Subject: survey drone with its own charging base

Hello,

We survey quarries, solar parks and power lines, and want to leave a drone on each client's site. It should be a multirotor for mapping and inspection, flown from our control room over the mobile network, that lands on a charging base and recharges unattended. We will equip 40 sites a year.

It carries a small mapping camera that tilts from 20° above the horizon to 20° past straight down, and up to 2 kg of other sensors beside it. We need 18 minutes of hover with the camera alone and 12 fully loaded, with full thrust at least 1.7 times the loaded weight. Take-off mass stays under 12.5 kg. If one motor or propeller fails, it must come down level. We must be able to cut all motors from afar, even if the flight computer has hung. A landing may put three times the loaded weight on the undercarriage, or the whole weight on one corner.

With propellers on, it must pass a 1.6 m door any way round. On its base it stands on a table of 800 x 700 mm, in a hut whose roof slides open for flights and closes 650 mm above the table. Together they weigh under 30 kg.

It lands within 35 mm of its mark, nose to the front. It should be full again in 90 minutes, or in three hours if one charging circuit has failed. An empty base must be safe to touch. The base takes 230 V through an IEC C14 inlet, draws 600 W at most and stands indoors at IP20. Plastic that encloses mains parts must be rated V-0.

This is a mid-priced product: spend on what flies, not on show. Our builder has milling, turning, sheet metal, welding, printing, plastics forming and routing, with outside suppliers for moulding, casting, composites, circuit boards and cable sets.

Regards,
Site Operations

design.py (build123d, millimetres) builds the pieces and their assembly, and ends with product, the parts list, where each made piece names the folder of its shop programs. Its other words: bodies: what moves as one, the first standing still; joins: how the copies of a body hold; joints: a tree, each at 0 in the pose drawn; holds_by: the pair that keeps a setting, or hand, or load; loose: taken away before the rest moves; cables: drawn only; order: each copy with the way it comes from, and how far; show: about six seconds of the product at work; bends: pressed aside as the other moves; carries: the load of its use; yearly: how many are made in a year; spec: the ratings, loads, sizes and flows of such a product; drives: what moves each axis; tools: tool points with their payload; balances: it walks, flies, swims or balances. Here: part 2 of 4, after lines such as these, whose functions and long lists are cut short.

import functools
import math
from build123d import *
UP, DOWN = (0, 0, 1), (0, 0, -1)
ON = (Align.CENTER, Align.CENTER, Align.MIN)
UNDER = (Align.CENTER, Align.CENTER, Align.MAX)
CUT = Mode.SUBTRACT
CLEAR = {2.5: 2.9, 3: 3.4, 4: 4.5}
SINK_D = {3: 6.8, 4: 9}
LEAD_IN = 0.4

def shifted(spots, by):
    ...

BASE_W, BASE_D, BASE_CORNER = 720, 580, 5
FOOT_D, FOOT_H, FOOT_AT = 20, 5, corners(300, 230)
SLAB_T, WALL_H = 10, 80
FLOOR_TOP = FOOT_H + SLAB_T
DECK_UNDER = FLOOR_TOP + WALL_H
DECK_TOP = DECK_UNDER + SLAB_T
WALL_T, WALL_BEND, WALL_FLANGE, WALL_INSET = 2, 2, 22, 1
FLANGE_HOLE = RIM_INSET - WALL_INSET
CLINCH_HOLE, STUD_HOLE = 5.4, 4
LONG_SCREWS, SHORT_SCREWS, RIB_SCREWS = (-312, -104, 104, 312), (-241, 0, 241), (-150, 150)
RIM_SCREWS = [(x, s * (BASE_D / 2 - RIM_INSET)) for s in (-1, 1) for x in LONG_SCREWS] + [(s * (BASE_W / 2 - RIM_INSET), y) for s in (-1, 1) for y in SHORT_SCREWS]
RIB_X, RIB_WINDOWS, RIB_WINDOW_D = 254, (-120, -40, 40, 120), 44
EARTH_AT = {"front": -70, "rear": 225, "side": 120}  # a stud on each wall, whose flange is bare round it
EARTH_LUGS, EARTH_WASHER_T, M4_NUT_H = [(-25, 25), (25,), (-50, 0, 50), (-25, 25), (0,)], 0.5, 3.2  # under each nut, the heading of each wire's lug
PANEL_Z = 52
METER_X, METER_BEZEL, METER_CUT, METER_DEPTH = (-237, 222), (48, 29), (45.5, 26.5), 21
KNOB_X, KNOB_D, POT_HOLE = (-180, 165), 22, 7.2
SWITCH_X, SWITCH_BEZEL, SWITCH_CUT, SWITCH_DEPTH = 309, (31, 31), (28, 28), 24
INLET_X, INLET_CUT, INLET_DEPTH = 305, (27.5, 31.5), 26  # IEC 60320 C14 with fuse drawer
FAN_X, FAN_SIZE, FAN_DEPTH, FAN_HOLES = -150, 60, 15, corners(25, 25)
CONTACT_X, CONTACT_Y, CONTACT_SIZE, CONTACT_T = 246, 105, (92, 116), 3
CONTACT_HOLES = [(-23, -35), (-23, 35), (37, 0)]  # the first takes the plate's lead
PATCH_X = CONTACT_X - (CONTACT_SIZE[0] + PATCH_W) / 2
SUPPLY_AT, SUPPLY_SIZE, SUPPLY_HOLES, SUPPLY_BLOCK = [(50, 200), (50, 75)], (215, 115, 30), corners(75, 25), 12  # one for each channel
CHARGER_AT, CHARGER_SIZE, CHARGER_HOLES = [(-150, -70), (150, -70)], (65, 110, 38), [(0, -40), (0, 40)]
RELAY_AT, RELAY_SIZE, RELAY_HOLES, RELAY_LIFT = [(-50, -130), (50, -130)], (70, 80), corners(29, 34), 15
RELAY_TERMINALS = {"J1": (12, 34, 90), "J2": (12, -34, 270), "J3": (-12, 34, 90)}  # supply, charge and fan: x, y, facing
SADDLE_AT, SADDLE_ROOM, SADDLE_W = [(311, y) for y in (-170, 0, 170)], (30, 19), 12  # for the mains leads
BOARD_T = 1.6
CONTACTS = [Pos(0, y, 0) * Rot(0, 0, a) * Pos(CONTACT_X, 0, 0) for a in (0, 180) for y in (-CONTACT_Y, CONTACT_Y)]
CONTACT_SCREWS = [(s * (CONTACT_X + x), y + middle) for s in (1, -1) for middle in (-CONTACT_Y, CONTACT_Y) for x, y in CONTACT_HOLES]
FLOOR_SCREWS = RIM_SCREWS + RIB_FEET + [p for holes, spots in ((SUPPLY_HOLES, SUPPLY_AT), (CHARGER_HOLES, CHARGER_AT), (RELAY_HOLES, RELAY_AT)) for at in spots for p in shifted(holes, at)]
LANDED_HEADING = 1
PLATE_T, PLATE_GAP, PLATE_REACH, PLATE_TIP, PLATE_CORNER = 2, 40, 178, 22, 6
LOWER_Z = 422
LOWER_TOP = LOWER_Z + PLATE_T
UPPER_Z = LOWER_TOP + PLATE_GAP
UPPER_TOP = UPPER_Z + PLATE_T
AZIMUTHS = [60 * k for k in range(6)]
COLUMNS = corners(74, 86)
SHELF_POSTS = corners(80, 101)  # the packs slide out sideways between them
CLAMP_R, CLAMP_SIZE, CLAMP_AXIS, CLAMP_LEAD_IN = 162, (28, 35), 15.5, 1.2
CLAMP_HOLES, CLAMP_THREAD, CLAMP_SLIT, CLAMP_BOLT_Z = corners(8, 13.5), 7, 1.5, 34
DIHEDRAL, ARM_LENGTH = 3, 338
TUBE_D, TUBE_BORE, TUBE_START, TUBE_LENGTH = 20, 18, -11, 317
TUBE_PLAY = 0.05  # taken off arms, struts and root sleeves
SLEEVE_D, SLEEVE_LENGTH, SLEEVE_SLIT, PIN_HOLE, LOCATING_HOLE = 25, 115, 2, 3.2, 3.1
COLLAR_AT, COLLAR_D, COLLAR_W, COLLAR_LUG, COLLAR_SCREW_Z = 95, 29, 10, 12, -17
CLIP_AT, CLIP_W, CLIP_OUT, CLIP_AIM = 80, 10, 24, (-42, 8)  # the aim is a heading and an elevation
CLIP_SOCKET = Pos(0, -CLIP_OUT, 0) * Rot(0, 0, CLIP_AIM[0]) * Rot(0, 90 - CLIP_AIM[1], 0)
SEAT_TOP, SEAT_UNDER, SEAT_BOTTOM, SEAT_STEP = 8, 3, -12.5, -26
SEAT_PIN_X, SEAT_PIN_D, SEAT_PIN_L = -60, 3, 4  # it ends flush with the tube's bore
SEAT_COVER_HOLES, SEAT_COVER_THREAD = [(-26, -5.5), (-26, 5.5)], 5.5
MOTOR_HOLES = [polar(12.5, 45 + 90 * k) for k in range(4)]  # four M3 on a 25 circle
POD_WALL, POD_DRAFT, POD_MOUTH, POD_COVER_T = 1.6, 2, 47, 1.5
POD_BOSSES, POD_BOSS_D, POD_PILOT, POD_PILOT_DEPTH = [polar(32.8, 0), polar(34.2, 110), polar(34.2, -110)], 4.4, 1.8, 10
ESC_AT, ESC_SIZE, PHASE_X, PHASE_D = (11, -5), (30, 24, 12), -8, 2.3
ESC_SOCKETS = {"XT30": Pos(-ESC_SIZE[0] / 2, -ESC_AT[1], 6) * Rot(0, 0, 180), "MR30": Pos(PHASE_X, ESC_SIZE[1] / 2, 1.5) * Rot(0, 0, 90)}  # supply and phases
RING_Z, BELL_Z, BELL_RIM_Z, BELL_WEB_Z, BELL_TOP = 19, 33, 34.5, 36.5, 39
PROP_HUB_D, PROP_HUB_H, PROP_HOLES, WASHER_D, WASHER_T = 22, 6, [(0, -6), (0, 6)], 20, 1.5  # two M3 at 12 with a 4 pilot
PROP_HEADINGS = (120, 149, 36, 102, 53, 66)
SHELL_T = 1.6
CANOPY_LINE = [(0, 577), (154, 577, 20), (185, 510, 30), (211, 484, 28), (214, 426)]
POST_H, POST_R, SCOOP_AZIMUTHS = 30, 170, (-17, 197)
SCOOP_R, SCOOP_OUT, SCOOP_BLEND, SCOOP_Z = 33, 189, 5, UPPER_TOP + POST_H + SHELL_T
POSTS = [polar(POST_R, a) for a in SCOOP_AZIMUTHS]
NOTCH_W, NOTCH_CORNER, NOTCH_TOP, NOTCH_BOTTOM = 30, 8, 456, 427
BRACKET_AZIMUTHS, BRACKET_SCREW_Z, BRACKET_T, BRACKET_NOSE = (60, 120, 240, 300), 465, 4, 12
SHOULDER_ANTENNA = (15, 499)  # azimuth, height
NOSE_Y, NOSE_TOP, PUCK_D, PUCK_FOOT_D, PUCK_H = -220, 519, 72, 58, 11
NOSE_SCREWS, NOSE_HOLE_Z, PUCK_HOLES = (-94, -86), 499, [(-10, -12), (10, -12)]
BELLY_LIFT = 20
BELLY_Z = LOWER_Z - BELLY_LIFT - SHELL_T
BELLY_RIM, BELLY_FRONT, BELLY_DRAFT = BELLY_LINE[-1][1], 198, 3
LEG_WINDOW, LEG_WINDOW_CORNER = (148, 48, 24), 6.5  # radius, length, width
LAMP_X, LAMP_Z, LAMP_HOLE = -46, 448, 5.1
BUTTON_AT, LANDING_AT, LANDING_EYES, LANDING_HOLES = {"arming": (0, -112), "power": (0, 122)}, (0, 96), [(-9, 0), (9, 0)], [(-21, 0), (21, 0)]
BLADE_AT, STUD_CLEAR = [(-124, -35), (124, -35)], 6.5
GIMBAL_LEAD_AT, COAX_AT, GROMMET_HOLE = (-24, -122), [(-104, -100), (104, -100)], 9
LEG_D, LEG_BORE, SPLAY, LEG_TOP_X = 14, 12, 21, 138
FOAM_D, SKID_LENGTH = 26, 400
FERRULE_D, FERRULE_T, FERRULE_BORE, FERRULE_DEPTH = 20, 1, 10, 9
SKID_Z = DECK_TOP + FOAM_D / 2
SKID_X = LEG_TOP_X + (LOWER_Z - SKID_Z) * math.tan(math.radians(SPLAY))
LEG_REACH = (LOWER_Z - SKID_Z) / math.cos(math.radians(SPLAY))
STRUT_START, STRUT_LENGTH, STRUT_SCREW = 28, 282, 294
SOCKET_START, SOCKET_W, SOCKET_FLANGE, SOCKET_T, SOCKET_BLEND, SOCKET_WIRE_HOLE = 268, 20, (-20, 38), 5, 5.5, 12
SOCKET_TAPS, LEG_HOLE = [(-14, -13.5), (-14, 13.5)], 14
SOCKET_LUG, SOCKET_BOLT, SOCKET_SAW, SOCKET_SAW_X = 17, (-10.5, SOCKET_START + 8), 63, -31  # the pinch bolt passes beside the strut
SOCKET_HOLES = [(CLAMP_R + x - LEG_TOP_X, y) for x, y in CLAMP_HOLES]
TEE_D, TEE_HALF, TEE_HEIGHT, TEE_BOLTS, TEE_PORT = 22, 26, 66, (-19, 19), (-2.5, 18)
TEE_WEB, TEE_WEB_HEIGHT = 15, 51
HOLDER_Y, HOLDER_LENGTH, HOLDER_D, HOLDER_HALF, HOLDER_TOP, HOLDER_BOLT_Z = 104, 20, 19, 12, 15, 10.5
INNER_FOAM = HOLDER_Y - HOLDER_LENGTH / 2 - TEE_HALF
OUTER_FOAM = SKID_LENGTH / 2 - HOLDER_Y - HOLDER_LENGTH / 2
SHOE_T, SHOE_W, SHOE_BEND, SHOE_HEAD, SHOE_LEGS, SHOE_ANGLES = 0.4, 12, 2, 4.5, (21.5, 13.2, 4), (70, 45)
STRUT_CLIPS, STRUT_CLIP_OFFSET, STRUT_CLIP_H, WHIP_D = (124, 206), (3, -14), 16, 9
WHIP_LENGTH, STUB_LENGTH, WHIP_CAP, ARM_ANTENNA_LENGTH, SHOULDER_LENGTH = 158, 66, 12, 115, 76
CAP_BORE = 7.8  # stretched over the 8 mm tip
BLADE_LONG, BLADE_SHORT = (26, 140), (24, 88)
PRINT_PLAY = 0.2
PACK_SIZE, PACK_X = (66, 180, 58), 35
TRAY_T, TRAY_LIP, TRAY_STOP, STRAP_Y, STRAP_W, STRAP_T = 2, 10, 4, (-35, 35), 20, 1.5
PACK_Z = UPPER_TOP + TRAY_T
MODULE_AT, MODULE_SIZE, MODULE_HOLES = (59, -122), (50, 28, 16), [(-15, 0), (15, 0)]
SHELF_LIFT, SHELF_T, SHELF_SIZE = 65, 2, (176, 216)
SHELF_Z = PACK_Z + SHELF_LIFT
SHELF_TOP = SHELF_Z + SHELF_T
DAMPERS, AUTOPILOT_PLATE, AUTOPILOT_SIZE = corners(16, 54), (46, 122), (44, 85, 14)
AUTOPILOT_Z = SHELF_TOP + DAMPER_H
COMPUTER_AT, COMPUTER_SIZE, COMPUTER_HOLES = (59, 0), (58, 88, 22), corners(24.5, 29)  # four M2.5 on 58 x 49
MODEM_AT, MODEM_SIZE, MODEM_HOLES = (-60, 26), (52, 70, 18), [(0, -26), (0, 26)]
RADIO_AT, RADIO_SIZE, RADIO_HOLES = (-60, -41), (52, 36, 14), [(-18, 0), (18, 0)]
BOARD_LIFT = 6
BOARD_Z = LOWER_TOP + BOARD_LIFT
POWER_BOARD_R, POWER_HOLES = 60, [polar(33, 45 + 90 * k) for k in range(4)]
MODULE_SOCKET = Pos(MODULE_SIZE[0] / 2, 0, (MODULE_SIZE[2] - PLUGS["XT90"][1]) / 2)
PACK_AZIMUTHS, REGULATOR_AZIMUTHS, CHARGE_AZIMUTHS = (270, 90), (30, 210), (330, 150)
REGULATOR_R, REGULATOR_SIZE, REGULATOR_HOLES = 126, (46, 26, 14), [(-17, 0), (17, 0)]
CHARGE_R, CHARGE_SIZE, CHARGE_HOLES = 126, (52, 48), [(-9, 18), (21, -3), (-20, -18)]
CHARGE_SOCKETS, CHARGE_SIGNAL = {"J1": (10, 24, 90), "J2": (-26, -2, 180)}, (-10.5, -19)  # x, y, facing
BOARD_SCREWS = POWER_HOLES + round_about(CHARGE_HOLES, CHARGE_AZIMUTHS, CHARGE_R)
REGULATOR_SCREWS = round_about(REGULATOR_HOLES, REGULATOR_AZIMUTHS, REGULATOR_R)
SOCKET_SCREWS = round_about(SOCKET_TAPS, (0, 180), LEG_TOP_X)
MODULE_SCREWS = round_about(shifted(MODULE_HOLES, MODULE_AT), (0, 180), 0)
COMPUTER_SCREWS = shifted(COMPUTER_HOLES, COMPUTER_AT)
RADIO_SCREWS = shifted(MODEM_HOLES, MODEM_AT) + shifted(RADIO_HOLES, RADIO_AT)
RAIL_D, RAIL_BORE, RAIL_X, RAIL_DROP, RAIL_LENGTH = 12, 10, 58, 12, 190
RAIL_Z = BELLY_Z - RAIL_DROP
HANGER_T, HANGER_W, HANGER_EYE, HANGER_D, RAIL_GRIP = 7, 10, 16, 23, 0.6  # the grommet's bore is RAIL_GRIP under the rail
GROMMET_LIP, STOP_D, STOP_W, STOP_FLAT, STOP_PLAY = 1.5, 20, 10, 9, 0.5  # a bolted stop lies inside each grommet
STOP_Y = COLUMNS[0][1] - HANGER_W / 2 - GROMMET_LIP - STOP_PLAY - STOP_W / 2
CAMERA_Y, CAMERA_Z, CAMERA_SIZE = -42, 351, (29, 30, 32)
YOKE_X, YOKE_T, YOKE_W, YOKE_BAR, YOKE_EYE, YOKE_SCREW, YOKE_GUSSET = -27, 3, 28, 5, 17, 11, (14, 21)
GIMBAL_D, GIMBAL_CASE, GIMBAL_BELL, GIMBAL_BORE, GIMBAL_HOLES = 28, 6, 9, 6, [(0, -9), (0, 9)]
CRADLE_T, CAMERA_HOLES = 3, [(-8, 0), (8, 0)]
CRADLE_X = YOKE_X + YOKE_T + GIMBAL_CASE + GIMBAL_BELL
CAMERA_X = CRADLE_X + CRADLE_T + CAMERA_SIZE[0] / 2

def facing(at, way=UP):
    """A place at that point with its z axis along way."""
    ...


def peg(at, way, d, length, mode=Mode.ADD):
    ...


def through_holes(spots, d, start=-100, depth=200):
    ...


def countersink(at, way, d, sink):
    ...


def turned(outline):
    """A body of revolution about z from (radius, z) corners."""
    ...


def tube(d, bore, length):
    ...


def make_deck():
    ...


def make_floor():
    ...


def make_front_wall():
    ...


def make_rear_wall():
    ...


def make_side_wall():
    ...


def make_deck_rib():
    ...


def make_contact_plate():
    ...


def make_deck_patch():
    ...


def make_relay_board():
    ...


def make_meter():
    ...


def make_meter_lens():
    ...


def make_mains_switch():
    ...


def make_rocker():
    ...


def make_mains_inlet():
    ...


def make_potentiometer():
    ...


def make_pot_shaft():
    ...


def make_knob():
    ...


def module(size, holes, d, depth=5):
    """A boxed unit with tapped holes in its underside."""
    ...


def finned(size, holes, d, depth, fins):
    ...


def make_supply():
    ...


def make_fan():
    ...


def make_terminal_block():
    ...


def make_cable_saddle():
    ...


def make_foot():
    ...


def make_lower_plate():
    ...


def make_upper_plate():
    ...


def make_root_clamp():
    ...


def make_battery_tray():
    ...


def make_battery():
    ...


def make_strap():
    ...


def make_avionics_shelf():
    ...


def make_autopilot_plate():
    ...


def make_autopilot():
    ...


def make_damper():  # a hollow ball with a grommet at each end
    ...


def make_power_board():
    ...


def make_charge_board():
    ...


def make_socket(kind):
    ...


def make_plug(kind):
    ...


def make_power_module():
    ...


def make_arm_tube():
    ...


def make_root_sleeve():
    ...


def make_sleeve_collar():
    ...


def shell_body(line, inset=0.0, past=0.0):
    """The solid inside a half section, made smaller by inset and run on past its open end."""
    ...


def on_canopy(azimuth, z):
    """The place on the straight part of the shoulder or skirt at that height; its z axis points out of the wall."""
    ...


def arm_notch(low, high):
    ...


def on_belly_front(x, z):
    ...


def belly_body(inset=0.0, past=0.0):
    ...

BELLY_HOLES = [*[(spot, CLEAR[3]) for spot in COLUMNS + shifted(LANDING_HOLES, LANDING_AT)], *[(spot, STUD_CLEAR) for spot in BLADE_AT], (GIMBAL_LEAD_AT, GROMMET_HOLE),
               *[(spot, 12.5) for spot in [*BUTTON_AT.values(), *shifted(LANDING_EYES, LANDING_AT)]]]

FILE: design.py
def make_belly_shell():
    with BuildPart() as belly:
        add(belly_body())
        add(belly_body(SHELL_T, 2), mode=CUT)
        with PolarLocations(0, len(AZIMUTHS)):
            add(arm_notch(NOTCH_BOTTOM, BELLY_RIM + 20), mode=CUT)
        with BuildSketch(Plane.XY.offset(BELLY_Z - 1)):
            with PolarLocations(LEG_WINDOW[0], 2):
                RectangleRounded(*LEG_WINDOW[1:], LEG_WINDOW_CORNER)
        extrude(amount=BELLY_LIFT, mode=CUT)
        for spot, d in BELLY_HOLES:
            through_holes([spot], d, BELLY_Z - 1, 5)
        with Locations(on_belly_front(LAMP_X, LAMP_Z)):
            Cylinder(LAMP_HOLE / 2, 8, mode=CUT)
    return belly.part


def make_canopy_bracket():
    foot_x, foot_y = CLAMP_R + CLAMP_HOLES[0][0], CLAMP_HOLES[0][1]
    top, reach = UPPER_TOP + BRACKET_T, CANOPY_LINE[-1][0]
    with BuildPart() as bracket:
        with BuildSketch(Plane.XY.offset(UPPER_TOP)):
            Polygon((foot_x - 6, -foot_y - 4), (foot_x + 6, -foot_y - 4), (reach - 20, -BRACKET_NOSE / 2), (reach, -BRACKET_NOSE / 2),
                    (reach, BRACKET_NOSE / 2), (reach - 20, BRACKET_NOSE / 2), (foot_x + 6, foot_y + 4), (foot_x - 6, foot_y + 4), align=None)
        extrude(amount=BRACKET_T)
        with BuildSketch(Plane.XZ):
            Polygon((PLATE_REACH + 1, top), (PLATE_REACH + 1, UPPER_TOP - 1), (reach - 14, top - BRACKET_NOSE), (reach, top - BRACKET_NOSE), (reach, top), align=None)
        extrude(amount=BRACKET_NOSE / 2, both=True)
        with Locations(Rot(0, 0, 90)):
            add(shell_body(CANOPY_LINE, SHELL_T), mode=Mode.INTERSECT)
        through_holes([(foot_x, -foot_y), (foot_x, foot_y)], CLEAR[3], UPPER_TOP, BRACKET_T)
        with Locations(on_canopy(0, BRACKET_SCREW_Z)):
            Cylinder(2, SHELL_T + 8, align=UNDER, mode=CUT)
    return bracket.part


def make_nose_bracket():
    top = NOSE_TOP - PUCK_H
    with BuildPart() as bracket:
        with BuildSketch(Plane.XY.offset(top)):
            with Locations((0, NOSE_Y + 2)):
                Circle(PUCK_FOOT_D / 2 - 2)
        extrude(amount=-4)
        chamfer(bracket.edges().group_by(Axis.Z)[0], 1.5)
        with BuildSketch(Plane.YZ):  # the foot on the shoulder
            Polygon((NOSE_Y + 30, top), (NOSE_Y + 30, top - 18), (NOSE_Y + 17, top - 18), (NOSE_Y, top - 4), (NOSE_Y, top), align=None)
        extrude(amount=19, both=True)
        add(shell_body(CANOPY_LINE), mode=CUT)
        through_holes(shifted(PUCK_HOLES, (0, NOSE_Y)), CLEAR[3], top - 20, 30)
        for azimuth in NOSE_SCREWS:
            with Locations(on_canopy(azimuth, NOSE_HOLE_Z) * Pos(0, 0, -1)):
                Cylinder(1.15, 10, align=ON, mode=CUT)
        with Locations(on_canopy(-90, NOSE_HOLE_Z)):
            Cylinder(3, 40, mode=CUT)
    return bracket.part


def make_satellite_puck():
    with BuildPart() as puck:
        add(turned([(0, 0), (PUCK_FOOT_D / 2, 0), (PUCK_D / 2, PUCK_H - 3), (PUCK_D / 2, PUCK_H), (0, PUCK_H)]))
        fillet(puck.edges().group_by(Axis.Z)[-1], 1.5)
        through_holes(PUCK_HOLES, 3, 0, 5)
    return puck.part


# Landing gear


def make_strut():
    with BuildPart() as strut:
        with Locations((0, 0, STRUT_START)):
            add(tube(LEG_D - TUBE_PLAY, LEG_BORE, STRUT_LENGTH))
        peg((0, 0, STRUT_SCREW), (0, 1, 0), LOCATING_HOLE, LEG_D, CUT)
    return strut.part


def make_skid():
    with BuildPart() as skid:
        with Locations(facing((0, -SKID_LENGTH / 2, 0), (0, 1, 0))):
            add(tube(LEG_D, LEG_BORE, SKID_LENGTH))
        for y in TEE_BOLTS:
            peg((-LEG_D, y, 0), (1, 0, 0), PIN_HOLE, 2 * LEG_D, CUT)
    return skid.part


def make_inner_sleeve():  # firm closed-cell foam, 0.6 MPa, so that a landing doesn't bottom the shoes
    return tube(FOAM_D, LEG_D, INNER_FOAM)


def make_outer_sleeve():
    return tube(FOAM_D, LEG_D, OUTER_FOAM)


def make_skid_ferrule():
    with BuildPart() as ferrule:
        Cylinder(FERRULE_D / 2, FERRULE_T, align=ON)
        peg((0, 0, 0), DOWN, LEG_BORE - TUBE_PLAY, FERRULE_DEPTH)
        through_holes([(0, 0)], FERRULE_BORE)
    return ferrule.part


SOCKET_AXIS = Rot(0, -SPLAY, 0) * Pos(0, 0, -LEG_REACH)  # the strut's frame, seen from the socket


def socket_outline():
    lean = math.radians(SPLAY)
    end = Vector(math.sin(lean), -math.cos(lean)) * (LEG_REACH - SOCKET_START)
    across = Vector(math.cos(lean), math.sin(lean))
    roots = [(SOCKET_T * math.tan(lean) + s * SOCKET_W / 2 / math.cos(lean), -SOCKET_T) for s in (-1, 1)]
    inner, outer = SOCKET_FLANGE
    with BuildSketch(Plane.XZ) as outline:
        Polygon((inner, 0), (inner, -SOCKET_T), roots[0], tuple(end - across * SOCKET_LUG)[:2], tuple(end + across * SOCKET_W / 2)[:2], roots[1], (outer, -SOCKET_T), (outer, 0), align=None)
        fillet([outline.vertices().sort_by_distance(root)[0] for root in roots], SOCKET_BLEND)
    return outline.sketch


def make_leg_socket():
    with BuildPart() as socket:
        extrude(socket_outline(), SOCKET_W / 2, both=True)
        with BuildSketch():
            with Locations((SOCKET_FLANGE[0], 0)):
                Rectangle(SOCKET_FLANGE[1] - SOCKET_FLANGE[0], CLAMP_SIZE[1], align=(Align.MIN, Align.CENTER))
        extrude(amount=-SOCKET_T)
        with Locations(SOCKET_AXIS * Pos(0, 0, SOCKET_START)):
            Cylinder(LEG_D / 2, STRUT_START + STRUT_LENGTH - SOCKET_START, align=ON, mode=CUT)
            Cone(LEG_D / 2 + LEAD_IN, LEG_D / 2, LEAD_IN, align=ON, mode=CUT)
            Cylinder(SOCKET_WIRE_HOLE / 2, 70, align=ON, mode=CUT)
        with Locations(SOCKET_AXIS * Pos(SOCKET_BOLT[0], 0, SOCKET_BOLT[1]) * Rot(90, 0, 0)):
            Cylinder(CLEAR[4] / 2, 2 * SOCKET_W, mode=CUT)
        with Locations(SOCKET_AXIS * Pos(SOCKET_SAW_X, 0, SOCKET_BOLT[1]) * Rot(90, 0, 0)):
            Cylinder(SOCKET_SAW / 2, CLAMP_SLIT, mode=CUT)
        with Locations(SOCKET_AXIS * Pos(0, 0, STRUT_SCREW) * Rot(-90, 0, 0)):
            Cylinder(3 / 2, SOCKET_W, align=ON, mode=CUT)
        through_holes(SOCKET_HOLES, CLEAR[3], -SOCKET_T, SOCKET_T)
        through_holes(SOCKET_TAPS, 3, -SOCKET_T, SOCKET_T)
    return socket.part


def make_skid_tee():
    bore, upright = LEG_D + PRINT_PLAY, Plane(Rot(0, -SPLAY, 0))
    with BuildPart() as tee:
        with BuildSketch(Plane.XZ):
            RectangleRounded(SOCKET_W, TEE_D, 7)
        extrude(amount=TEE_HALF, both=True)
        with BuildSketch(upright):
            RectangleRounded(SOCKET_W - 1, SOCKET_W, 6.5)
        extrude(amount=TEE_HEIGHT)
        with BuildSketch(Plane(upright.origin, (0, 1, 0), upright.x_dir)):  # a web fore and aft, for a landing on the skid's end
            Polygon((-TEE_HALF, 0), (TEE_HALF, 0), (TEE_HALF, TEE_D / 2), (SOCKET_W / 2, TEE_WEB_HEIGHT), (-SOCKET_W / 2, TEE_WEB_HEIGHT), (-TEE_HALF, TEE_D / 2), align=None)
        extrude(amount=TEE_WEB / 2, both=True)
        peg((0, -TEE_HALF, 0), (0, 1, 0), bore, 2 * TEE_HALF, CUT)
        with BuildSketch(upright.offset(STRUT_START)):
            Circle(bore / 2)
        extrude(amount=TEE_HEIGHT, mode=CUT)
        with BuildSketch(upright.offset(STRUT_START)):  # the leads' way
            Circle(LEG_BORE / 2)
        extrude(amount=TEE_PORT[1] - STRUT_START - 5, mode=CUT)
        with Locations(upright.location * Pos(TEE_PORT[0], 0, TEE_PORT[1]) * Rot(90, 0, 0)):
            Cylinder(3.5, 2 * TEE_HALF, mode=CUT)
        with Locations(upright.location * Pos(0, 0, TEE_HEIGHT)):
            Cone(bore / 2, bore / 2 + LEAD_IN, LEAD_IN, align=UNDER, mode=CUT)
        for y in TEE_BOLTS:
            peg((-TEE_D, y, 0), (1, 0, 0), CLEAR[3], 2 * TEE_D, CUT)
    return tee.part


def make_shoe_holder():
    with BuildPart() as holder:
        with BuildSketch(Plane.XZ):
            Circle(HOLDER_D / 2)
            with Locations((0, HOLDER_TOP)):
                RectangleRounded(2 * HOLDER_HALF, HOLDER_TOP - 2, 1, align=(Align.CENTER, Align.MAX))
            Circle(LEG_D / 2 + 0.05, mode=CUT)
            Rectangle(CLAMP_SLIT, 2 * HOLDER_TOP, align=(Align.CENTER, Align.MIN), mode=CUT)
        extrude(amount=HOLDER_LENGTH / 2, both=True)
        with Locations(*[(HOLDER_HALF, s * (SHOE_W / 2 + 2), HOLDER_BOLT_Z - 2) for s in (-1, 1)]):  # ribs that keep the shoe straight
            Box(2 * SHOE_T, 4 - 2 * PRINT_PLAY, 10)
        peg((-HOLDER_D, 0, HOLDER_BOLT_Z), (1, 0, 0), CLEAR[3], 2 * HOLDER_D, CUT)
    return holder.part


def make_charge_shoe():  # a leaf of spring temper, drawn 0.4 into the plate that it presses on
    with BuildPart() as shoe:
        with BuildSketch(Plane.XZ):
            with BuildLine():
                ends = []
                for z in (0, SHOE_T):
                    edge = Line((-SHOE_HEAD, z), (SHOE_LEGS[0] - SHOE_HEAD, z))
                    for angle, leg in zip(SHOE_ANGLES, SHOE_LEGS[1:]):
                        bend = JernArc(edge @ 1, edge % 1, SHOE_BEND + SHOE_T - z, angle)
                        edge = Line(bend @ 1, bend @ 1 + (bend % 1) * leg)
                    ends.append(edge @ 1)
                Line(*ends)
                Line((-SHOE_HEAD, 0), (-SHOE_HEAD, SHOE_T))
            make_face()
        extrude(amount=SHOE_W / 2, both=True)
        through_holes([(0, 0)], PIN_HOLE, 0, SHOE_T)
    return shoe.part


def make_strut_clip():
    with BuildPart() as clip:
        with BuildSketch(Plane(Rot(0, -SPLAY, 0))):
            Circle(LEG_D / 2 + 2)
            with Locations((STRUT_CLIP_OFFSET[0] / 2, STRUT_CLIP_OFFSET[1] / 2 - 1)):
                Circle(5)
        extrude(amount=STRUT_CLIP_H / 2 - 2, both=True)
        with Locations(STRUT_CLIP_OFFSET):
            Cylinder(WHIP_D / 2 + 2, STRUT_CLIP_H)
            Cylinder(WHIP_D / 2 + PRINT_PLAY / 2, 2 * STRUT_CLIP_H, mode=CUT)
        with Locations(Rot(0, -SPLAY, 0)):
            Cylinder(LEG_D / 2 + PRINT_PLAY / 2, 3 * STRUT_CLIP_H, mode=CUT)
    return clip.part


# Antennas, lamp and switches


def rod_antenna(length, tip, stud=0):
    with BuildPart() as rod:
        add(turned([(0, 0), (WHIP_D / 2, 0), (WHIP_D / 2, 28), (tip / 2, length), (0, length)]))
        fillet(rod.edges().group_by(Axis.Z)[-1], 1.5)
        if stud:
            Cylinder(3, stud, align=UNDER)
    return rod.part


def make_antenna_cap():
    with BuildPart() as cap:
        Cylinder(WHIP_D / 2 + 0.5, WHIP_CAP, align=ON)
        fillet(cap.edges().group_by(Axis.Z)[-1], 3)
        Cylinder(CAP_BORE / 2, WHIP_CAP - 4, align=ON, mode=CUT)
    return cap.part


def blade_antenna(width, length):
    with BuildPart() as blade:
        Cylinder(3, 7, align=ON)  # the stud
        Cylinder(5, 8, align=UNDER)
        with BuildSketch(Plane.XY.offset(-6)):
            SlotOverall(width, 7)
        extrude(amount=6 - length)
    return blade.part


def make_blade_tip():
    with BuildPart() as tip:
        with BuildSketch():
            SlotOverall(BLADE_SHORT[0], 7)
        with BuildSketch(Plane.XY.offset(-30)):
            SlotOverall(15, 5)
        loft()
    return tip.part


def make_status_lamp():
    with BuildPart() as lamp:
        Cylinder(2.9, 1, align=ON)
        Cylinder(2.5, 6.1, align=ON)
        with Locations((0, 0, 6.1)):
            Sphere(2.5)
        with GridLocations(2.5, 0, 2, 1):
            Box(0.5, 0.5, 4, align=UNDER)
    return lamp.part


def push_button():
    return turned([(0, -3), (4.5, -3), (4.5, -1.5), (7, -1.5), (7, 0), (6, 0), (6, 16), (0, 16)])


def make_landing_sensor():
    with BuildPart() as sensor:
        add(module((52, 20, 12), LANDING_HOLES, 3, 6))
        with Locations(*LANDING_EYES):
            Cylinder(6, 2, align=UNDER)
    return sensor.part


# Camera


def make_rail_hanger():
    eye = (RAIL_X - COLUMNS[0][0], -RAIL_DROP)
    with BuildPart() as hanger:
        with BuildSketch(Plane.XZ):
            with Locations(eye):
                Circle(HANGER_D / 2)
            Polygon((eye[0] - 7, 0), (eye[0] - 7, -HANGER_T), (eye[0] + 11, -RAIL_DROP), (-5, -HANGER_T), (9, -HANGER_T), (9, 0), align=None)
            with Locations(eye):
                Circle(HANGER_EYE / 2, mode=CUT)
        extrude(amount=HANGER_W / 2, both=True)
        through_holes([(0, 0)], CLEAR[3])
    return hanger.part


def make_payload_rail():
    with BuildPart() as rail:
        with Locations(facing((0, -RAIL_LENGTH / 2, 0), (0, 1, 0))):
            add(tube(RAIL_D, RAIL_BORE, RAIL_LENGTH))
        for s in (-1, 1):
            peg((-RAIL_D, s * STOP_Y, 0), (1, 0, 0), PIN_HOLE, 2 * RAIL_D, CUT)
    return rail.part


def make_rail_stop():
    with BuildPart() as stop:
        with BuildSketch(Plane.XZ):
            Circle(STOP_D / 2)
            Rectangle(2 * STOP_FLAT, STOP_D, mode=Mode.INTERSECT)
            Circle((RAIL_D + PRINT_PLAY) / 2, mode=CUT)
        extrude(amount=STOP_W / 2, both=True)
        for s in (-1, 1):
            countersink((0, s * STOP_W / 2, 0), (0, -s, 0), RAIL_D + PRINT_PLAY, RAIL_D + PRINT_PLAY + 2 * LEAD_IN)
        peg((-STOP_D, 0, 0), (1, 0, 0), CLEAR[3], 2 * STOP_D, CUT)
    return stop.part


def grommet(bore, hole, panel):
    half, eye, end = panel / 2, hole / 2, panel / 2 + GROMMET_LIP
    return turned([(bore / 2, -end), (eye + 1, -end), (eye + 1, -half), (eye, -half), (eye, half), (eye + 1, half), (eye + 1, end), (bore / 2, end)])


def make_camera_yoke():
    drop = CAMERA_Z - RAIL_Z
    with BuildPart() as yoke:
        with BuildSketch(Plane.XZ):  # the bar and its clamps
            Rectangle(2 * RAIL_X, YOKE_BAR)
            Polygon((YOKE_X, 0), (YOKE_X, -YOKE_GUSSET[1]), (YOKE_X + YOKE_T, -YOKE_GUSSET[1]), (YOKE_X + YOKE_GUSSET[0], 0), align=None)
            with PolarLocations(RAIL_X, 2):
                Circle(YOKE_EYE / 2)
                Rectangle(YOKE_SCREW + 5, 10, align=(Align.MIN, Align.CENTER))
                Circle(RAIL_D / 2 + 0.05, mode=CUT)
                Rectangle(YOKE_EYE, CLAMP_SLIT, align=(Align.MIN, Align.CENTER), mode=CUT)
        extrude(amount=YOKE_W / 2, both=True)
        with BuildSketch(Plane.YZ.offset(YOKE_X)):
            Rectangle(YOKE_W, -drop, align=(Align.CENTER, Align.MAX))
            with Locations((0, drop)):
                Circle(YOKE_W / 2)
                Circle(GIMBAL_BORE / 2, mode=CUT)
                with Locations(*[(y, x) for x, y in GIMBAL_HOLES]):
                    Circle(CLEAR[3] / 2, mode=CUT)
        extrude(amount=YOKE_T)
        through_holes([(s * (RAIL_X + YOKE_SCREW), 0) for s in (-1, 1)], CLEAR[3])
    return yoke.part


def gimbal_half(length, threads_at):
    with BuildPart() as half:
        add(tube(GIMBAL_D, GIMBAL_BORE, length))
        chamfer(half.edges().filter_by(GeomType.CIRCLE).group_by(SortBy.RADIUS)[-1], 0.5)
        through_holes(GIMBAL_HOLES, 3, threads_at, 4)
    return half.part


def make_camera_cradle():
    width, height, depth = CAMERA_SIZE
    with BuildPart() as cradle:
        with BuildSketch():
            Polygon((0, -GIMBAL_D / 2), (CRADLE_T, -GIMBAL_D / 2), (CRADLE_T, depth / 2), (CRADLE_T + width, depth / 2), (CRADLE_T + width, depth / 2 + CRADLE_T), (0, depth / 2 + CRADLE_T), align=None)
        extrude(amount=height / 2, both=True)
        peg((0, 0, 0), (1, 0, 0), GIMBAL_BORE, CRADLE_T, CUT)
        for _, y in GIMBAL_HOLES:
            peg((0, y, 0), (1, 0, 0), CLEAR[3], CRADLE_T, CUT)
            countersink((CRADLE_T, y, 0), (-1, 0, 0), CLEAR[3], SINK_D[3])
        for x, z in CAMERA_HOLES:
            peg((CRADLE_T + width / 2 + x, depth / 2, z), (0, 1, 0), CLEAR[3], CRADLE_T, CUT)
    return cradle.part


def make_camera():
    width, height, depth = CAMERA_SIZE
    with BuildPart() as camera:
        Box(width, depth, height)
        fillet(camera.edges().filter_by(Axis.Y), 2)
        peg((0, -depth / 2, 0), (0, -1, 0), 20, 6)
        peg((0, -depth / 2 - 3, 0), (0, -1, 0), 15, 3, CUT)
        for x, z in CAMERA_HOLES:
            peg((x, depth / 2, z), (0, -1, 0), 3, 5, CUT)
    return camera.part


# Standard parts


def hexagon(across, height, bore=0):
    with BuildPart() as body:
        with BuildSketch():
            RegularPolygon(across / 2, 6, major_radius=False)
            if bore:
                Circle(bore / 2, mode=CUT)
        extrude(amount=height)
    return body.part


def screw(head, d, length, key):
    """A screw from the outline of its head; it bears on z = 0."""
    top = head[0][1]
    with BuildPart() as body:
        add(turned([(0, top), *head, (d / 2, -length + 0.12 * d), (0.38 * d, -length), (0, -length)]))
        with BuildSketch(Plane.XY.offset(top)):
            RegularPolygon(key / 2, 6, major_radius=False)
        extrude(amount=-0.35 * d, mode=CUT)
    return body.part


def button_screw(d, length):
    return screw([(0.42 * d, 0.55 * d), (0.86 * d, 0.22 * d), (0.95 * d, 0.08 * d), (0.95 * d, 0), (d / 2, 0)], d, length, 0.63 * d)


def cap_screw(d, length):
    head = {2.5: 4.5, 3: 5.5, 4: 7}[d] / 2
    return screw([(head - 0.1 * d, d), (head, 0.9 * d), (head, 0), (d / 2, 0)], d, length, 0.8 * d)


def sunk_screw(d, length):
    return screw([(1.12 * d, 0), (d / 2, -0.62 * d)], d, length, 0.63 * d)


def tapping_screw(d, length):
    return turned([(0, 0.83 * d), (0.62 * d, 0.83 * d), (0.95 * d, 0.4 * d), (0.95 * d, 0), (d / 2, 0), (d / 2, 0.8 * d - length), (0, -length)])


def lock_nut(d):
    across, steel, height = {3: (5.5, M3_NUT_H, 4), 4: (7, 3.2, 5)}[d]
    with BuildPart() as nut:
        add(hexagon(across, steel, d))
        add(tube(across - 0.4, d, height))
    return nut.part


def dowel(d, length):
    return turned([(0, 0), (0.4 * d, 0), (d / 2, 0.1 * d), (d / 2, length - 0.1 * d), (0.4 * d, length), (0, length)])


def standoff(d, length, stud=0):
    """Hexagonal and tapped at the top; at the bottom it is tapped too, or has a stud."""
    with BuildPart() as post:
        add(hexagon({3: 5.5, 4: 7}[d], length))
        peg((0, 0, length), DOWN, d, 10, CUT)
        peg((0, 0, 0), DOWN if stud else UP, d, stud or 10, Mode.ADD if stud else CUT)
    return post.part


def make_clinch_nut():
    return turned([(2, -0.9), (CLINCH_HOLE / 2, -0.9), (CLINCH_HOLE / 2, 0), (3.95, 0), (3.95, 2), (2, 2)])


LUG_T, LUG_LENGTH, LUG_AXIS, M3_NUT_H = 0.6, 13, 2, 2.4


def ring_lug(d):
    with BuildPart() as lug:
        with BuildSketch():
            Circle(d + 0.4)
            Rectangle(LUG_LENGTH - 3, 3, align=(Align.MIN, Align.CENTER))
            Circle(d / 2 + 0.15, mode=CUT)
        extrude(amount=LUG_T)
        peg((LUG_LENGTH, 0, LUG_AXIS), (-1, 0, 0), 3.8, 6)
    return lug.part


# Where every copy stands

FLIP = Rot(180, 0, 0)
CRAFT = Rot(0, 0, LANDED_HEADING)
SIDES = [CRAFT, CRAFT * Rot(0, 0, 180)]
SPOKES = [CRAFT * Rot(0, 0, a) for a in AZIMUTHS]
CLAMPS = [p * Pos(CLAMP_R, 0, LOWER_TOP) for p in SPOKES]
ARMS = [p * Pos(0, 0, CLAMP_AXIS) * Rot(0, -DIHEDRAL, 0) for p in CLAMPS]
PODS = [p * Pos(ARM_LENGTH, 0, 0) for p in ARMS]
ROTORS = [p * Rot(0, 0, heading - a) for p, heading, a in zip(PODS, PROP_HEADINGS, AZIMUTHS)]
SIDE_CLAMPS = CLAMPS[0::3]
CORNER_CLAMPS = [CLAMPS[AZIMUTHS.index(a)] for a in BRACKET_AZIMUTHS]
OUTER_HOLES, INNER_HOLES = [h for h in CLAMP_HOLES if h[0] > 0], [h for h in CLAMP_HOLES if h[0] < 0]
SKIDS = [p * Pos(SKID_X, 0, SKID_Z) for p in SIDES]
STRUTS = [p * Rot(0, -SPLAY, 0) for p in SKIDS]
HOLDERS = [p * Pos(0, s * HOLDER_Y, 0) for p, way in zip(SKIDS, (1, -1)) for s in (-way, way)]  # front, then rear
STRUT_CLIP_AT = [p * Pos(0, 0, s) * Rot(0, SPLAY, 0) for p, s in zip(STRUTS, STRUT_CLIPS)]
WHIPS = [p * Pos(*STRUT_CLIP_OFFSET, -STRUT_CLIP_H / 2) for p in STRUT_CLIP_AT]
ARM_CLIP = ARMS[3] * Pos(CLIP_AT, 0, 0)
SHOULDER = CRAFT * on_canopy(*SHOULDER_ANTENNA)
LAMP = CRAFT * on_belly_front(LAMP_X, LAMP_Z) * Pos(0, 0, -SHELL_T - 1)
GIMBAL = CRAFT * Pos(0, CAMERA_Y, CAMERA_Z)
HANGERS = [CRAFT * Pos(x, y, BELLY_Z) * Rot(0, 0, 0 if x > 0 else 180) for x, y in COLUMNS]
CHARGE_BOARDS = [CRAFT * Rot(0, 0, a) * Pos(CHARGE_R, 0, BOARD_Z) for a in CHARGE_AZIMUTHS]
REGULATORS = [CRAFT * Rot(0, 0, a) * Pos(REGULATOR_R, 0, LOWER_TOP) for a in REGULATOR_AZIMUTHS]
PACKS = [p * Pos(PACK_X, 0, PACK_Z) for p in SIDES]
MODULES = [p * Pos(*MODULE_AT, UPPER_TOP) for p in SIDES]
CONTROLLERS = [p * Pos(*ESC_AT, SEAT_BOTTOM) for p in PODS]
RAILS = [CRAFT * Pos(s * RAIL_X, 0, RAIL_Z) for s in (1, -1)]
RAIL_STOPS = [p * Pos(0, y, 0) * Rot(0, 0, a) for p, a in zip(RAILS, (0, 180)) for y in (-STOP_Y, STOP_Y)]


def board_edge(azimuths):
    return [CRAFT * Rot(0, 0, a) * Pos(POWER_BOARD_R, 0, BOARD_Z + BOARD_T) for a in azimuths]


SMALL_SOCKETS = board_edge(REGULATOR_AZIMUTHS + CHARGE_AZIMUTHS) + [p * Pos(x, y, BOARD_T) * Rot(0, 0, a) for p in CHARGE_BOARDS for x, y, a in CHARGE_SOCKETS.values()]


def wall_at(angle, reach):
    return Rot(0, 0, angle) * Pos(0, reach, FLOOR_TOP + WALL_H / 2) * Rot(90, 0, 0)


FRONT, REAR = wall_at(180, BASE_D / 2 - WALL_INSET), wall_at(0, BASE_D / 2 - WALL_INSET)
SIDE_WALLS = [wall_at(a, BASE_W / 2 - WALL_INSET) for a in (-90, 90)]
RIBS = [wall_at(a, RIB_X + FLANGE_HOLE) for a in (-90, 90)]
EARTHS = [p * Pos(EARTH_AT[which], -WALL_H / 2, FLANGE_HOLE) * Rot(-90, 0, 0) for p, which in zip((FRONT, REAR, *SIDE_WALLS), ("front", "rear", "side", "side"))]
EARTH_STACKS = [p * Pos(0, 0, WALL_T) for p in EARTHS]
EARTH_STACKS.insert(2, EARTH_STACKS[1] * Pos(0, 0, EARTH_WASHER_T + LUG_T + M4_NUT_H))  # the onward wires lie on the nut of the inlet's earth
EARTH_NUTS = [p * Pos(0, 0, EARTH_WASHER_T + len(lugs) * LUG_T) for p, lugs in zip(EARTH_STACKS, EARTH_LUGS)]
RELAYS = [Pos(x, y, FLOOR_TOP + RELAY_LIFT) for x, y in RELAY_AT]
LEAD_SCREWS = [(s * (CONTACT_X + CONTACT_HOLES[0][0]), y + CONTACT_HOLES[0][1]) for s in (1, -1) for y in (-CONTACT_Y, CONTACT_Y)]
LUG_Z = DECK_UNDER - M3_NUT_H  # between two nuts, so that no plastic lies in the joint


def panel(x):
    return Pos(x, WALL_INSET - BASE_D / 2, PANEL_Z) * Rot(90, 0, 0)


def flange_nuts(walls, spots, sides=(-1, 1)):
    return [p * facing((x, s * (WALL_H / 2 - WALL_T), FLANGE_HOLE), (0, -s, 0)) for p in walls for s in sides for x in spots]


def over(places, spots, z, turn=Location()):
    return [p * Pos(x, y, z) * turn for p in places for x, y in spots]


def each(places, *moves):
    return [p * move for p in places for move in moves]


def along_y(x, y, z):
    return facing((x, y, z), (0, math.copysign(1, y), 0))


GROUND, BODY = [Location()], [CRAFT]
PLACES = {
    "Floor": [Pos(0, 0, FOOT_H)],
    "Deck": [Pos(0, 0, DECK_UNDER)],
    "Foot": over(GROUND, FOOT_AT, FOOT_H),
    "Front wall": [FRONT],
    "Rear wall": [REAR],
    "Side wall": SIDE_WALLS,
    "Deck rib": RIBS,
    "Wall nut": flange_nuts([FRONT, REAR], LONG_SCREWS),
    "Side nut": flange_nuts(SIDE_WALLS, SHORT_SCREWS),
    "Rib nut": flange_nuts(RIBS, RIB_SCREWS, (-1,)),
    "Deck screw": over(GROUND, RIM_SCREWS, DECK_TOP),
    "Floor screw": over(GROUND, FLOOR_SCREWS, FOOT_H, FLIP),
    "Earth stud": EARTHS,
    "Earth washer": EARTH_STACKS,
    "Earth lug": [p * Pos(0, 0, EARTH_WASHER_T + k * LUG_T) * Rot(0, 0, a - 90) for p, lugs in zip(EARTH_STACKS, EARTH_LUGS) for k, a in enumerate(lugs)],
    "Inlet earth nut": EARTH_NUTS[1:2],
    "Earth nut": EARTH_NUTS[:1] + EARTH_NUTS[2:],
    "Contact plate": each(CONTACTS, Pos(0, 0, DECK_TOP - CONTACT_T)),
    "Deck patch": each(CONTACTS, Pos(PATCH_X - CONTACT_X, 0, DECK_TOP - CONTACT_T)),
    "Contact screw": over(GROUND, [spot for spot in CONTACT_SCREWS if spot not in LEAD_SCREWS], DECK_TOP),
    "Terminal screw": over(GROUND, LEAD_SCREWS, DECK_TOP),
    "Contact nut": over(GROUND, CONTACT_SCREWS, DECK_UNDER, FLIP),
    "Contact lug": [Pos(x, y, LUG_Z) * Rot(0, 0, 180 if x > 0 else 0) * FLIP for x, y in LEAD_SCREWS],
    "Terminal nut": over(GROUND, LEAD_SCREWS, LUG_Z - LUG_T, FLIP),
    "Meter": [panel(x) for x in METER_X],
    "Meter lens": [panel(x) * Pos(0, 0, 0.5) for x in METER_X],
    "Potentiometer": [panel(x) * Pos(0, 0, -WALL_T) for x in KNOB_X],
    "Pot shaft": [panel(x) * Pos(0, 0, -WALL_T) for x in KNOB_X],
    "Pot nut": [panel(x) for x in KNOB_X],
    "Knob": [panel(x) * Pos(0, 0, 1) for x in KNOB_X],
    "Mains switch": [panel(SWITCH_X)],
    "Rocker": [panel(SWITCH_X)],
    "Mains inlet": [REAR * Pos(INLET_X, 0, 0) * Rot(0, 180, 0)],
    "Fan": [REAR * Pos(FAN_X, 0, WALL_T)],
    "Fan screw": over([REAR * Pos(FAN_X, 0, 0)], FAN_HOLES, 0, FLIP),
    "Fan nut": over([REAR * Pos(FAN_X, 0, 0)], FAN_HOLES, WALL_T + FAN_DEPTH),
    "Supply": over(GROUND, SUPPLY_AT, FLOOR_TOP),
    "Charger": over(GROUND, CHARGER_AT, FLOOR_TOP),
    "Cable saddle": over(GROUND, SADDLE_AT, FLOOR_TOP),
    "Relay standoff": over(RELAYS, RELAY_HOLES, -RELAY_LIFT),
    "Relay board": RELAYS,
    "Relay screw": over(RELAYS, RELAY_HOLES, BOARD_T),

    "Terminal block": [p * Pos(x, y, BOARD_T) * Rot(0, 0, a) for p in RELAYS for x, y, a in RELAY_TERMINALS.values()],

    "Lower plate": each(BODY, Pos(0, 0, LOWER_Z)),
    "Upper plate": each(BODY, Pos(0, 0, UPPER_Z)),
    "Root clamp": CLAMPS,
    "Lower screw": over(CORNER_CLAMPS, CLAMP_HOLES, -PLATE_T, FLIP),
    "Leg screw": over(SIDE_CLAMPS, CLAMP_HOLES, -PLATE_T - SOCKET_T, FLIP),
    "Socket screw": over(BODY, SOCKET_SCREWS, LOWER_TOP),
    "Upper screw": over(CLAMPS, INNER_HOLES, PLATE_GAP + PLATE_T) + over(SIDE_CLAMPS, OUTER_HOLES, PLATE_GAP + PLATE_T),
    "Bracket screw": over(CORNER_CLAMPS, OUTER_HOLES, PLATE_GAP + PLATE_T + BRACKET_T),
    "Pinch bolt": each(CLAMPS, along_y(0, CLAMP_SIZE[1] / 2, CLAMP_BOLT_Z)),
    "Pinch nut": each(CLAMPS, along_y(0, -CLAMP_SIZE[1] / 2, CLAMP_BOLT_Z)),
    "Locating screw": each(CLAMPS, along_y(0, CLAMP_SIZE[1] / 2, CLAMP_AXIS)),
    "Belly standoff": over(BODY, COLUMNS, LOWER_Z, FLIP),
    "Frame standoff": over(BODY, COLUMNS, LOWER_TOP),
    "Column screw": over(BODY, COLUMNS, UPPER_TOP),
    "Shelf standoff": over(BODY, SHELF_POSTS, PACK_Z),
    "Tray screw": over(BODY, SHELF_POSTS, UPPER_Z, FLIP),
    "Canopy post": over(BODY, POSTS, UPPER_TOP),
    "Post screw": over(BODY, POSTS, UPPER_Z, FLIP),
    "Power board": each(BODY, Pos(0, 0, BOARD_Z)),
    "Charge board": CHARGE_BOARDS,
    "Board spacer": over(BODY, BOARD_SCREWS, LOWER_TOP),
    "Board screw": over(BODY, BOARD_SCREWS, BOARD_Z + BOARD_T),
    "Board nut": over(BODY, BOARD_SCREWS, LOWER_Z, FLIP),
    "Battery socket": board_edge(PACK_AZIMUTHS),
    "Module plug": board_edge(PACK_AZIMUTHS),
    "Power module": MODULES,
    "Module screw": over(BODY, MODULE_SCREWS, UPPER_Z, FLIP),
    "Battery plug": each(MODULES, MODULE_SOCKET),
    "Arm socket": board_edge(AZIMUTHS),
    "Arm plug": board_edge(AZIMUTHS),
    "Small socket": SMALL_SOCKETS,
    "Small plug": SMALL_SOCKETS,
    "Regulator": REGULATORS,
    "Regulator screw": over(BODY, REGULATOR_SCREWS, LOWER_Z, FLIP),
    "Battery tray": each(BODY, Pos(0, 0, UPPER_TOP)),
    "Battery": PACKS,
    "Battery strap": over(BODY, [(0, y) for y in STRAP_Y], UPPER_Z),
    "Avionics shelf": each(BODY, Pos(0, 0, SHELF_Z)),
    "Shelf screw": over(BODY, SHELF_POSTS, SHELF_TOP),
    "Damper": over(BODY, DAMPERS, SHELF_TOP),
    "Autopilot plate": each(BODY, Pos(0, 0, AUTOPILOT_Z)),
    "Autopilot": each(BODY, Pos(0, 0, AUTOPILOT_Z + SHELF_T)),
    "Computer": over(BODY, [COMPUTER_AT], SHELF_TOP),
    "Computer screw": over(BODY, COMPUTER_SCREWS, SHELF_Z, FLIP),
    "Modem": over(BODY, [MODEM_AT], SHELF_TOP),
    "Radio": over(BODY, [RADIO_AT], SHELF_TOP),
    "Radio screw": over(BODY, RADIO_SCREWS, SHELF_Z, FLIP),

    "Arm tube": ARMS,
    "Root sleeve": ARMS,
    "Sleeve collar": each(ARMS, Pos(COLLAR_AT, 0, 0)),
    "Collar screw": each(ARMS, along_y(COLLAR_AT, COLLAR_LUG / 2, COLLAR_SCREW_Z)),
    "Motor seat": PODS,
    "Seat pin": each(PODS, facing((SEAT_PIN_X, 0, -TUBE_BORE / 2), DOWN)),
    "Pod shell": PODS,
    "Pod cover": each(PODS, Pos(0, 0, SEAT_BOTTOM - POD_COVER_T)),
    "Cover screw": over(PODS, SEAT_COVER_HOLES, SEAT_BOTTOM - POD_COVER_T, FLIP),
    "Pod screw": over(PODS, POD_BOSSES, SEAT_BOTTOM - POD_COVER_T, FLIP),
    "Motor controller": CONTROLLERS,
    "Pod plug": each(CONTROLLERS, ESC_SOCKETS["XT30"]),
    "Phase plug": each(CONTROLLERS, ESC_SOCKETS["MR30"]),
    "Motor screw": over(PODS, MOTOR_HOLES, SEAT_UNDER, FLIP),
    "Stator": PODS,
    "Motor bell": ROTORS,
    "Clockwise propeller": each(ROTORS[0::2], Pos(0, 0, BELL_TOP + PROP_HUB_H / 2)),
    "Anticlockwise propeller": each(ROTORS[1::2], Pos(0, 0, BELL_TOP + PROP_HUB_H / 2)),
    "Propeller washer": each(ROTORS, Pos(0, 0, BELL_TOP + PROP_HUB_H)),
    "Propeller screw": over(ROTORS, PROP_HOLES, BELL_TOP + PROP_HUB_H + WASHER_T),

    "Canopy": BODY,
    "Belly shell": BODY,
    "Canopy bracket": [CRAFT * Rot(0, 0, a) for a in BRACKET_AZIMUTHS],
    "Bracket insert": [CRAFT * on_canopy(a, BRACKET_SCREW_Z) * Pos(0, 0, -SHELL_T - 0.1) for a in BRACKET_AZIMUTHS],
    "Canopy screw": [CRAFT * on_canopy(a, BRACKET_SCREW_Z) for a in BRACKET_AZIMUTHS] + over(BODY, POSTS, SCOOP_Z),
    "Nose bracket": BODY,
    "Nose screw": [CRAFT * on_canopy(a, NOSE_HOLE_Z) * Pos(0, 0, -SHELL_T - 0.02) * FLIP for a in NOSE_SCREWS],
    "Satellite puck": each(BODY, Pos(0, NOSE_Y, NOSE_TOP - PUCK_H)),
    "Puck screw": over(BODY, shifted(PUCK_HOLES, (0, NOSE_Y)), NOSE_TOP - PUCK_H - 4, FLIP),
    "Shoulder antenna": [SHOULDER],
    "Long blade antenna": over(BODY, BLADE_AT[:1], BELLY_Z),
    "Short blade antenna": over(BODY, BLADE_AT[1:], BELLY_Z),
    "Blade tip": over(BODY, BLADE_AT[1:], BELLY_Z - BLADE_SHORT[1]),
    "Antenna nut": over(BODY, BLADE_AT, BELLY_Z + SHELL_T) + [SHOULDER * Pos(0, 0, -SHELL_T - 0.04) * FLIP],
    "Arm clip": [ARM_CLIP],
    "Arm antenna": [ARM_CLIP * CLIP_SOCKET * Pos(0, 0, -5)],
    "Strut clip": STRUT_CLIP_AT,
    "Whip antenna": WHIPS[:1],
    "Stub antenna": WHIPS[1:],
    "Antenna cap": each(WHIPS[:1], Pos(0, 0, WHIP_LENGTH + 4 - WHIP_CAP)),
    "Status lamp": [LAMP],
    "Arming button": over(BODY, [BUTTON_AT["arming"]], BELLY_Z),
    "Power button": over(BODY, [BUTTON_AT["power"]], BELLY_Z),
    "Button nut": over(BODY, BUTTON_AT.values(), BELLY_Z + SHELL_T),
    "Landing sensor": over(BODY, [LANDING_AT], BELLY_Z + SHELL_T),
    "Sensor screw": over(BODY, shifted(LANDING_HOLES, LANDING_AT), BELLY_Z, FLIP),

    "Leg socket": each(SIDES, Pos(LEG_TOP_X, 0, LOWER_Z)),
    "Strut": STRUTS,
    "Strut screw": each(STRUTS, along_y(0, SOCKET_W / 2, STRUT_SCREW)),
    "Strut bolt": each(STRUTS, along_y(SOCKET_BOLT[0], SOCKET_W / 2, SOCKET_BOLT[1])),
    "Strut nut": each(STRUTS, along_y(SOCKET_BOLT[0], -SOCKET_W / 2, SOCKET_BOLT[1])),
    "Skid tee": SKIDS,
    "Skid": SKIDS,
    "Tee bolt": each(SKIDS, *[facing((-SOCKET_W / 2, y, 0), (-1, 0, 0)) for y in TEE_BOLTS]),
    "Tee nut": each(SKIDS, *[facing((SOCKET_W / 2, y, 0), (1, 0, 0)) for y in TEE_BOLTS]),
    "Inner sleeve": each(SKIDS, *[along_y(0, s * TEE_HALF, 0) for s in (-1, 1)]),
    "Outer sleeve": each(SKIDS, *[along_y(0, s * (HOLDER_Y + HOLDER_LENGTH / 2), 0) for s in (-1, 1)]),
    "Skid ferrule": each(SKIDS, *[along_y(0, s * SKID_LENGTH / 2, 0) for s in (-1, 1)]),
    "Shoe holder": HOLDERS,
    "Charge shoe": each(HOLDERS, Location(Plane((HOLDER_HALF + SHOE_T, 0, HOLDER_BOLT_Z), DOWN, (-1, 0, 0)))),
    "Shoe lug": [p * Location(Plane((HOLDER_HALF + SHOE_T, 0, HOLDER_BOLT_Z), (0, way, 0), (1, 0, 0))) for p, way in zip(HOLDERS, (1, 1, -1, -1))],
    "Shoe bolt": each(HOLDERS, facing((-HOLDER_HALF, 0, HOLDER_BOLT_Z), (-1, 0, 0))),
    "Shoe nut": each(HOLDERS, facing((HOLDER_HALF + SHOE_T + LUG_T, 0, HOLDER_BOLT_Z), (1, 0, 0))),

    "Rail hanger": HANGERS,
    "Hanger screw": each(HANGERS, Pos(0, 0, -HANGER_T) * FLIP),
    "Grommet": each(HANGERS, facing((RAIL_X - COLUMNS[0][0], 0, -RAIL_DROP), (0, 1, 0))),
    "Plate grommet": over(BODY, COAX_AT, LOWER_Z + PLATE_T / 2),
    "Belly grommet": over(BODY, [GIMBAL_LEAD_AT], BELLY_Z + SHELL_T / 2),
    "Payload rail": RAILS,
    "Rail stop": RAIL_STOPS,
    "Stop bolt": each(RAIL_STOPS, facing((STOP_FLAT, 0, 0), (1, 0, 0))),
    "Stop nut": each(RAIL_STOPS, facing((-STOP_FLAT, 0, 0), (-1, 0, 0))),
    "Camera yoke": each(BODY, Pos(0, CAMERA_Y, RAIL_Z)),
    "Yoke bolt": over(BODY, [(s * (RAIL_X + YOKE_SCREW), CAMERA_Y) for s in (-1, 1)], RAIL_Z - 5, FLIP),
    "Yoke nut": over(BODY, [(s * (RAIL_X + YOKE_SCREW), CAMERA_Y) for s in (-1, 1)], RAIL_Z + 5),
    "Gimbal case": [GIMBAL * Pos(YOKE_X + YOKE_T, 0, 0) * Rot(0, 90, 0)],
    "Gimbal bell": [GIMBAL * Pos(CRADLE_X - GIMBAL_BELL, 0, 0) * Rot(0, 90, 0)],
    "Gimbal screw": [GIMBAL * facing((YOKE_X, y, 0), (-1, 0, 0)) for _, y in GIMBAL_HOLES],
    "Camera cradle": [GIMBAL * Pos(CRADLE_X, 0, 0)],
    "Cradle screw": [GIMBAL * facing((CRADLE_X + CRADLE_T, y, 0), (1, 0, 0)) for _, y in GIMBAL_HOLES],
    "Camera": [GIMBAL * Pos(CAMERA_X, 0, 0)],
    "Camera screw": [GIMBAL * along_y(CAMERA_X + x, CAMERA_SIZE[2] / 2 + CRADLE_T, z) for x, z in CAMERA_HOLES],
}


def placed(piece, shape):
    return [place * shape for place in PLACES[piece]]


if __name__ == "__main__":
    m3 = {length: button_screw(3, length) for length in (4, 6, 8, 10, 12, 16, 25, 30)}
    m3_lock, m4_lock, m3_nut, m4_nut = lock_nut(3), lock_nut(4), hexagon(5.5, M3_NUT_H, 3), hexagon(7, M4_NUT_H, 4)
    clinch_nut, m4_sunk = make_clinch_nut(), sunk_screw(4, 16)
    assembly = Compound(children=[
        *placed("Floor", make_floor()),  # Floor
        *placed("Deck", make_deck()),  # Deck
        *placed("Foot", make_foot()),  # Foot
        *placed("Front wall", make_front_wall()),  # Front wall
        *placed("Rear wall", make_rear_wall()),  # Rear wall
        *placed("Side wall", make_side_wall()),  # Side wall
        *placed("Deck rib", make_deck_rib()),  # Deck rib
        *placed("Wall nut", clinch_nut),  # Wall nut
        *placed("Side nut", clinch_nut),  # Side nut
        *placed("Rib nut", clinch_nut),  # Rib nut
        *placed("Deck screw", m4_sunk),  # Deck screw
        *placed("Floor screw", m4_sunk),  # Floor screw
        *placed("Earth stud", turned([(0, 0), (2, 0), (2, 15.5), (1.55, 16), (0, 16)])),  # Earth stud
        *placed("Earth washer", tube(8, 4.3, EARTH_WASHER_T)),  # Earth washer
        *placed("Earth lug", ring_lug(4)),  # Earth lug
        *placed("Inlet earth nut", m4_nut),  # Inlet earth nut
        *placed("Earth nut", m4_lock),  # Earth nut
        *placed("Contact plate", make_contact_plate()),  # Contact plate
        *placed("Deck patch", make_deck_patch()),  # Deck patch
        *placed("Contact screw", sunk_screw(3, 16)),  # Contact screw
        *placed("Contact lug", ring_lug(3)),  # Contact lug
        *placed("Contact nut", m3_nut),  # Contact nut
        *placed("Terminal screw", sunk_screw(3, 20)),  # Terminal screw
        *placed("Terminal nut", m3_lock),  # Terminal nut
        *placed("Meter", make_meter()),  # Meter
        *placed("Meter lens", make_meter_lens()),  # Meter lens
        *placed("Potentiometer", make_potentiometer()),  # Potentiometer
        *placed("Pot shaft", make_pot_shaft()),  # Pot shaft
        *placed("Pot nut", hexagon(10, 2, 7)),  # Pot nut
        *placed("Knob", make_knob()),  # Knob
        *placed("Mains switch", make_mains_switch()),  # Mains switch
        *placed("Rocker", make_rocker()),  # Rocker
        *placed("Mains inlet", make_mains_inlet()),  # Mains inlet
        *placed("Fan", make_fan()),  # Fan
        *placed("Fan screw", button_screw(4, 25)),  # Fan screw
        *placed("Fan nut", m4_nut),  # Fan nut
        *placed("Supply", make_supply()),  # Supply
        *placed("Charger", finned(CHARGER_SIZE, CHARGER_HOLES, 4, 8, 8)),  # Charger
        *placed("Cable saddle", make_cable_saddle()),  # Cable saddle
        *placed("Relay standoff", standoff(4, RELAY_LIFT)),  # Relay standoff
        *placed("Relay board", make_relay_board()),  # Relay board
        *placed("Relay screw", button_screw(4, 8)),  # Relay screw
        *placed("Terminal block", make_terminal_block()),  # Terminal block
        *placed("Lower plate", make_lower_plate()),  # Lower plate
        *placed("Upper plate", make_upper_plate()),  # Upper plate
        *placed("Root clamp", make_root_clamp()),  # Root clamp
        *placed("Lower screw", m3[8]),  # Lower screw
        *placed("Leg screw", m3[12]),  # Leg screw
        *placed("Socket screw", m3[8]),  # Socket screw
        *placed("Upper screw", m3[8]),  # Upper screw
        *placed("Bracket screw", m3[12]),  # Bracket screw
        *placed("Pinch bolt", cap_screw(4, 40)),  # Pinch bolt
        *placed("Pinch nut", m4_nut),  # Pinch nut
        *placed("Locating screw", m3[10]),  # Locating screw
        *placed("Belly standoff", standoff(3, BELLY_LIFT, 8)),  # Belly standoff
        *placed("Frame standoff", standoff(3, PLATE_GAP)),  # Frame standoff
        *placed("Column screw", m3[8]),  # Column screw
        *placed("Shelf standoff", standoff(3, SHELF_LIFT)),  # Shelf standoff
        *placed("Tray screw", m3[10]),  # Tray screw
        *placed("Canopy post", standoff(3, POST_H)),  # Canopy post
        *placed("Post screw", m3[8]),  # Post screw
        *placed("Power board", make_power_board()),  # Power board
        *placed("Charge board", make_charge_board()),  # Charge board
        *placed("Board spacer", tube(6, 3.2, BOARD_LIFT)),  # Board spacer
        *placed("Board screw", m3[16]),  # Board screw
        *placed("Board nut", m3_lock),  # Board nut
        *placed("Battery socket", make_socket("XT90")),  # Battery socket
        *placed("Module plug", make_plug("XT90")),  # Module plug
        *placed("Power module", make_power_module()),  # Power module
        *placed("Module screw", m3[8]),  # Module screw
        *placed("Battery plug", make_plug("XT90")),  # Battery plug
        *placed("Arm socket", make_socket("XT60")),  # Arm socket
        *placed("Arm plug", make_plug("XT60")),  # Arm plug
        *placed("Small socket", make_socket("XT30")),  # Small socket
        *placed("Small plug", make_plug("XT30")),  # Small plug
        *placed("Regulator", finned(REGULATOR_SIZE, REGULATOR_HOLES, 3, 7, 7)),  # Regulator
        *placed("Regulator screw", m3[8]),  # Regulator screw
        *placed("Battery tray", make_battery_tray()),  # Battery tray
        *placed("Battery", make_battery()),  # Battery
        *placed("Battery strap", make_strap()),  # Battery strap
        *placed("Avionics shelf", make_avionics_shelf()),  # Avionics shelf
        *placed("Shelf screw", m3[8]),  # Shelf screw
        *placed("Damper", make_damper()),  # Damper
        *placed("Autopilot plate", make_autopilot_plate()),  # Autopilot plate
        *placed("Autopilot", make_autopilot()),  # Autopilot
        *placed("Computer", finned(COMPUTER_SIZE, COMPUTER_HOLES, 2.5, 6, 10)),  # Computer
        *placed("Computer screw", cap_screw(2.5, 6)),  # Computer screw
        *placed("Modem", finned(MODEM_SIZE, MODEM_HOLES, 3, 6, 8)),  # Modem
        *placed("Radio", module(RADIO_SIZE, RADIO_HOLES, 3, 6)),  # Radio
        *placed("Radio screw", m3[6]),  # Radio screw
        *placed("Arm tube", make_arm_tube()),  # Arm tube
        *placed("Root sleeve", make_root_sleeve()),  # Root sleeve
        *placed("Sleeve collar", make_sleeve_collar()),  # Sleeve collar
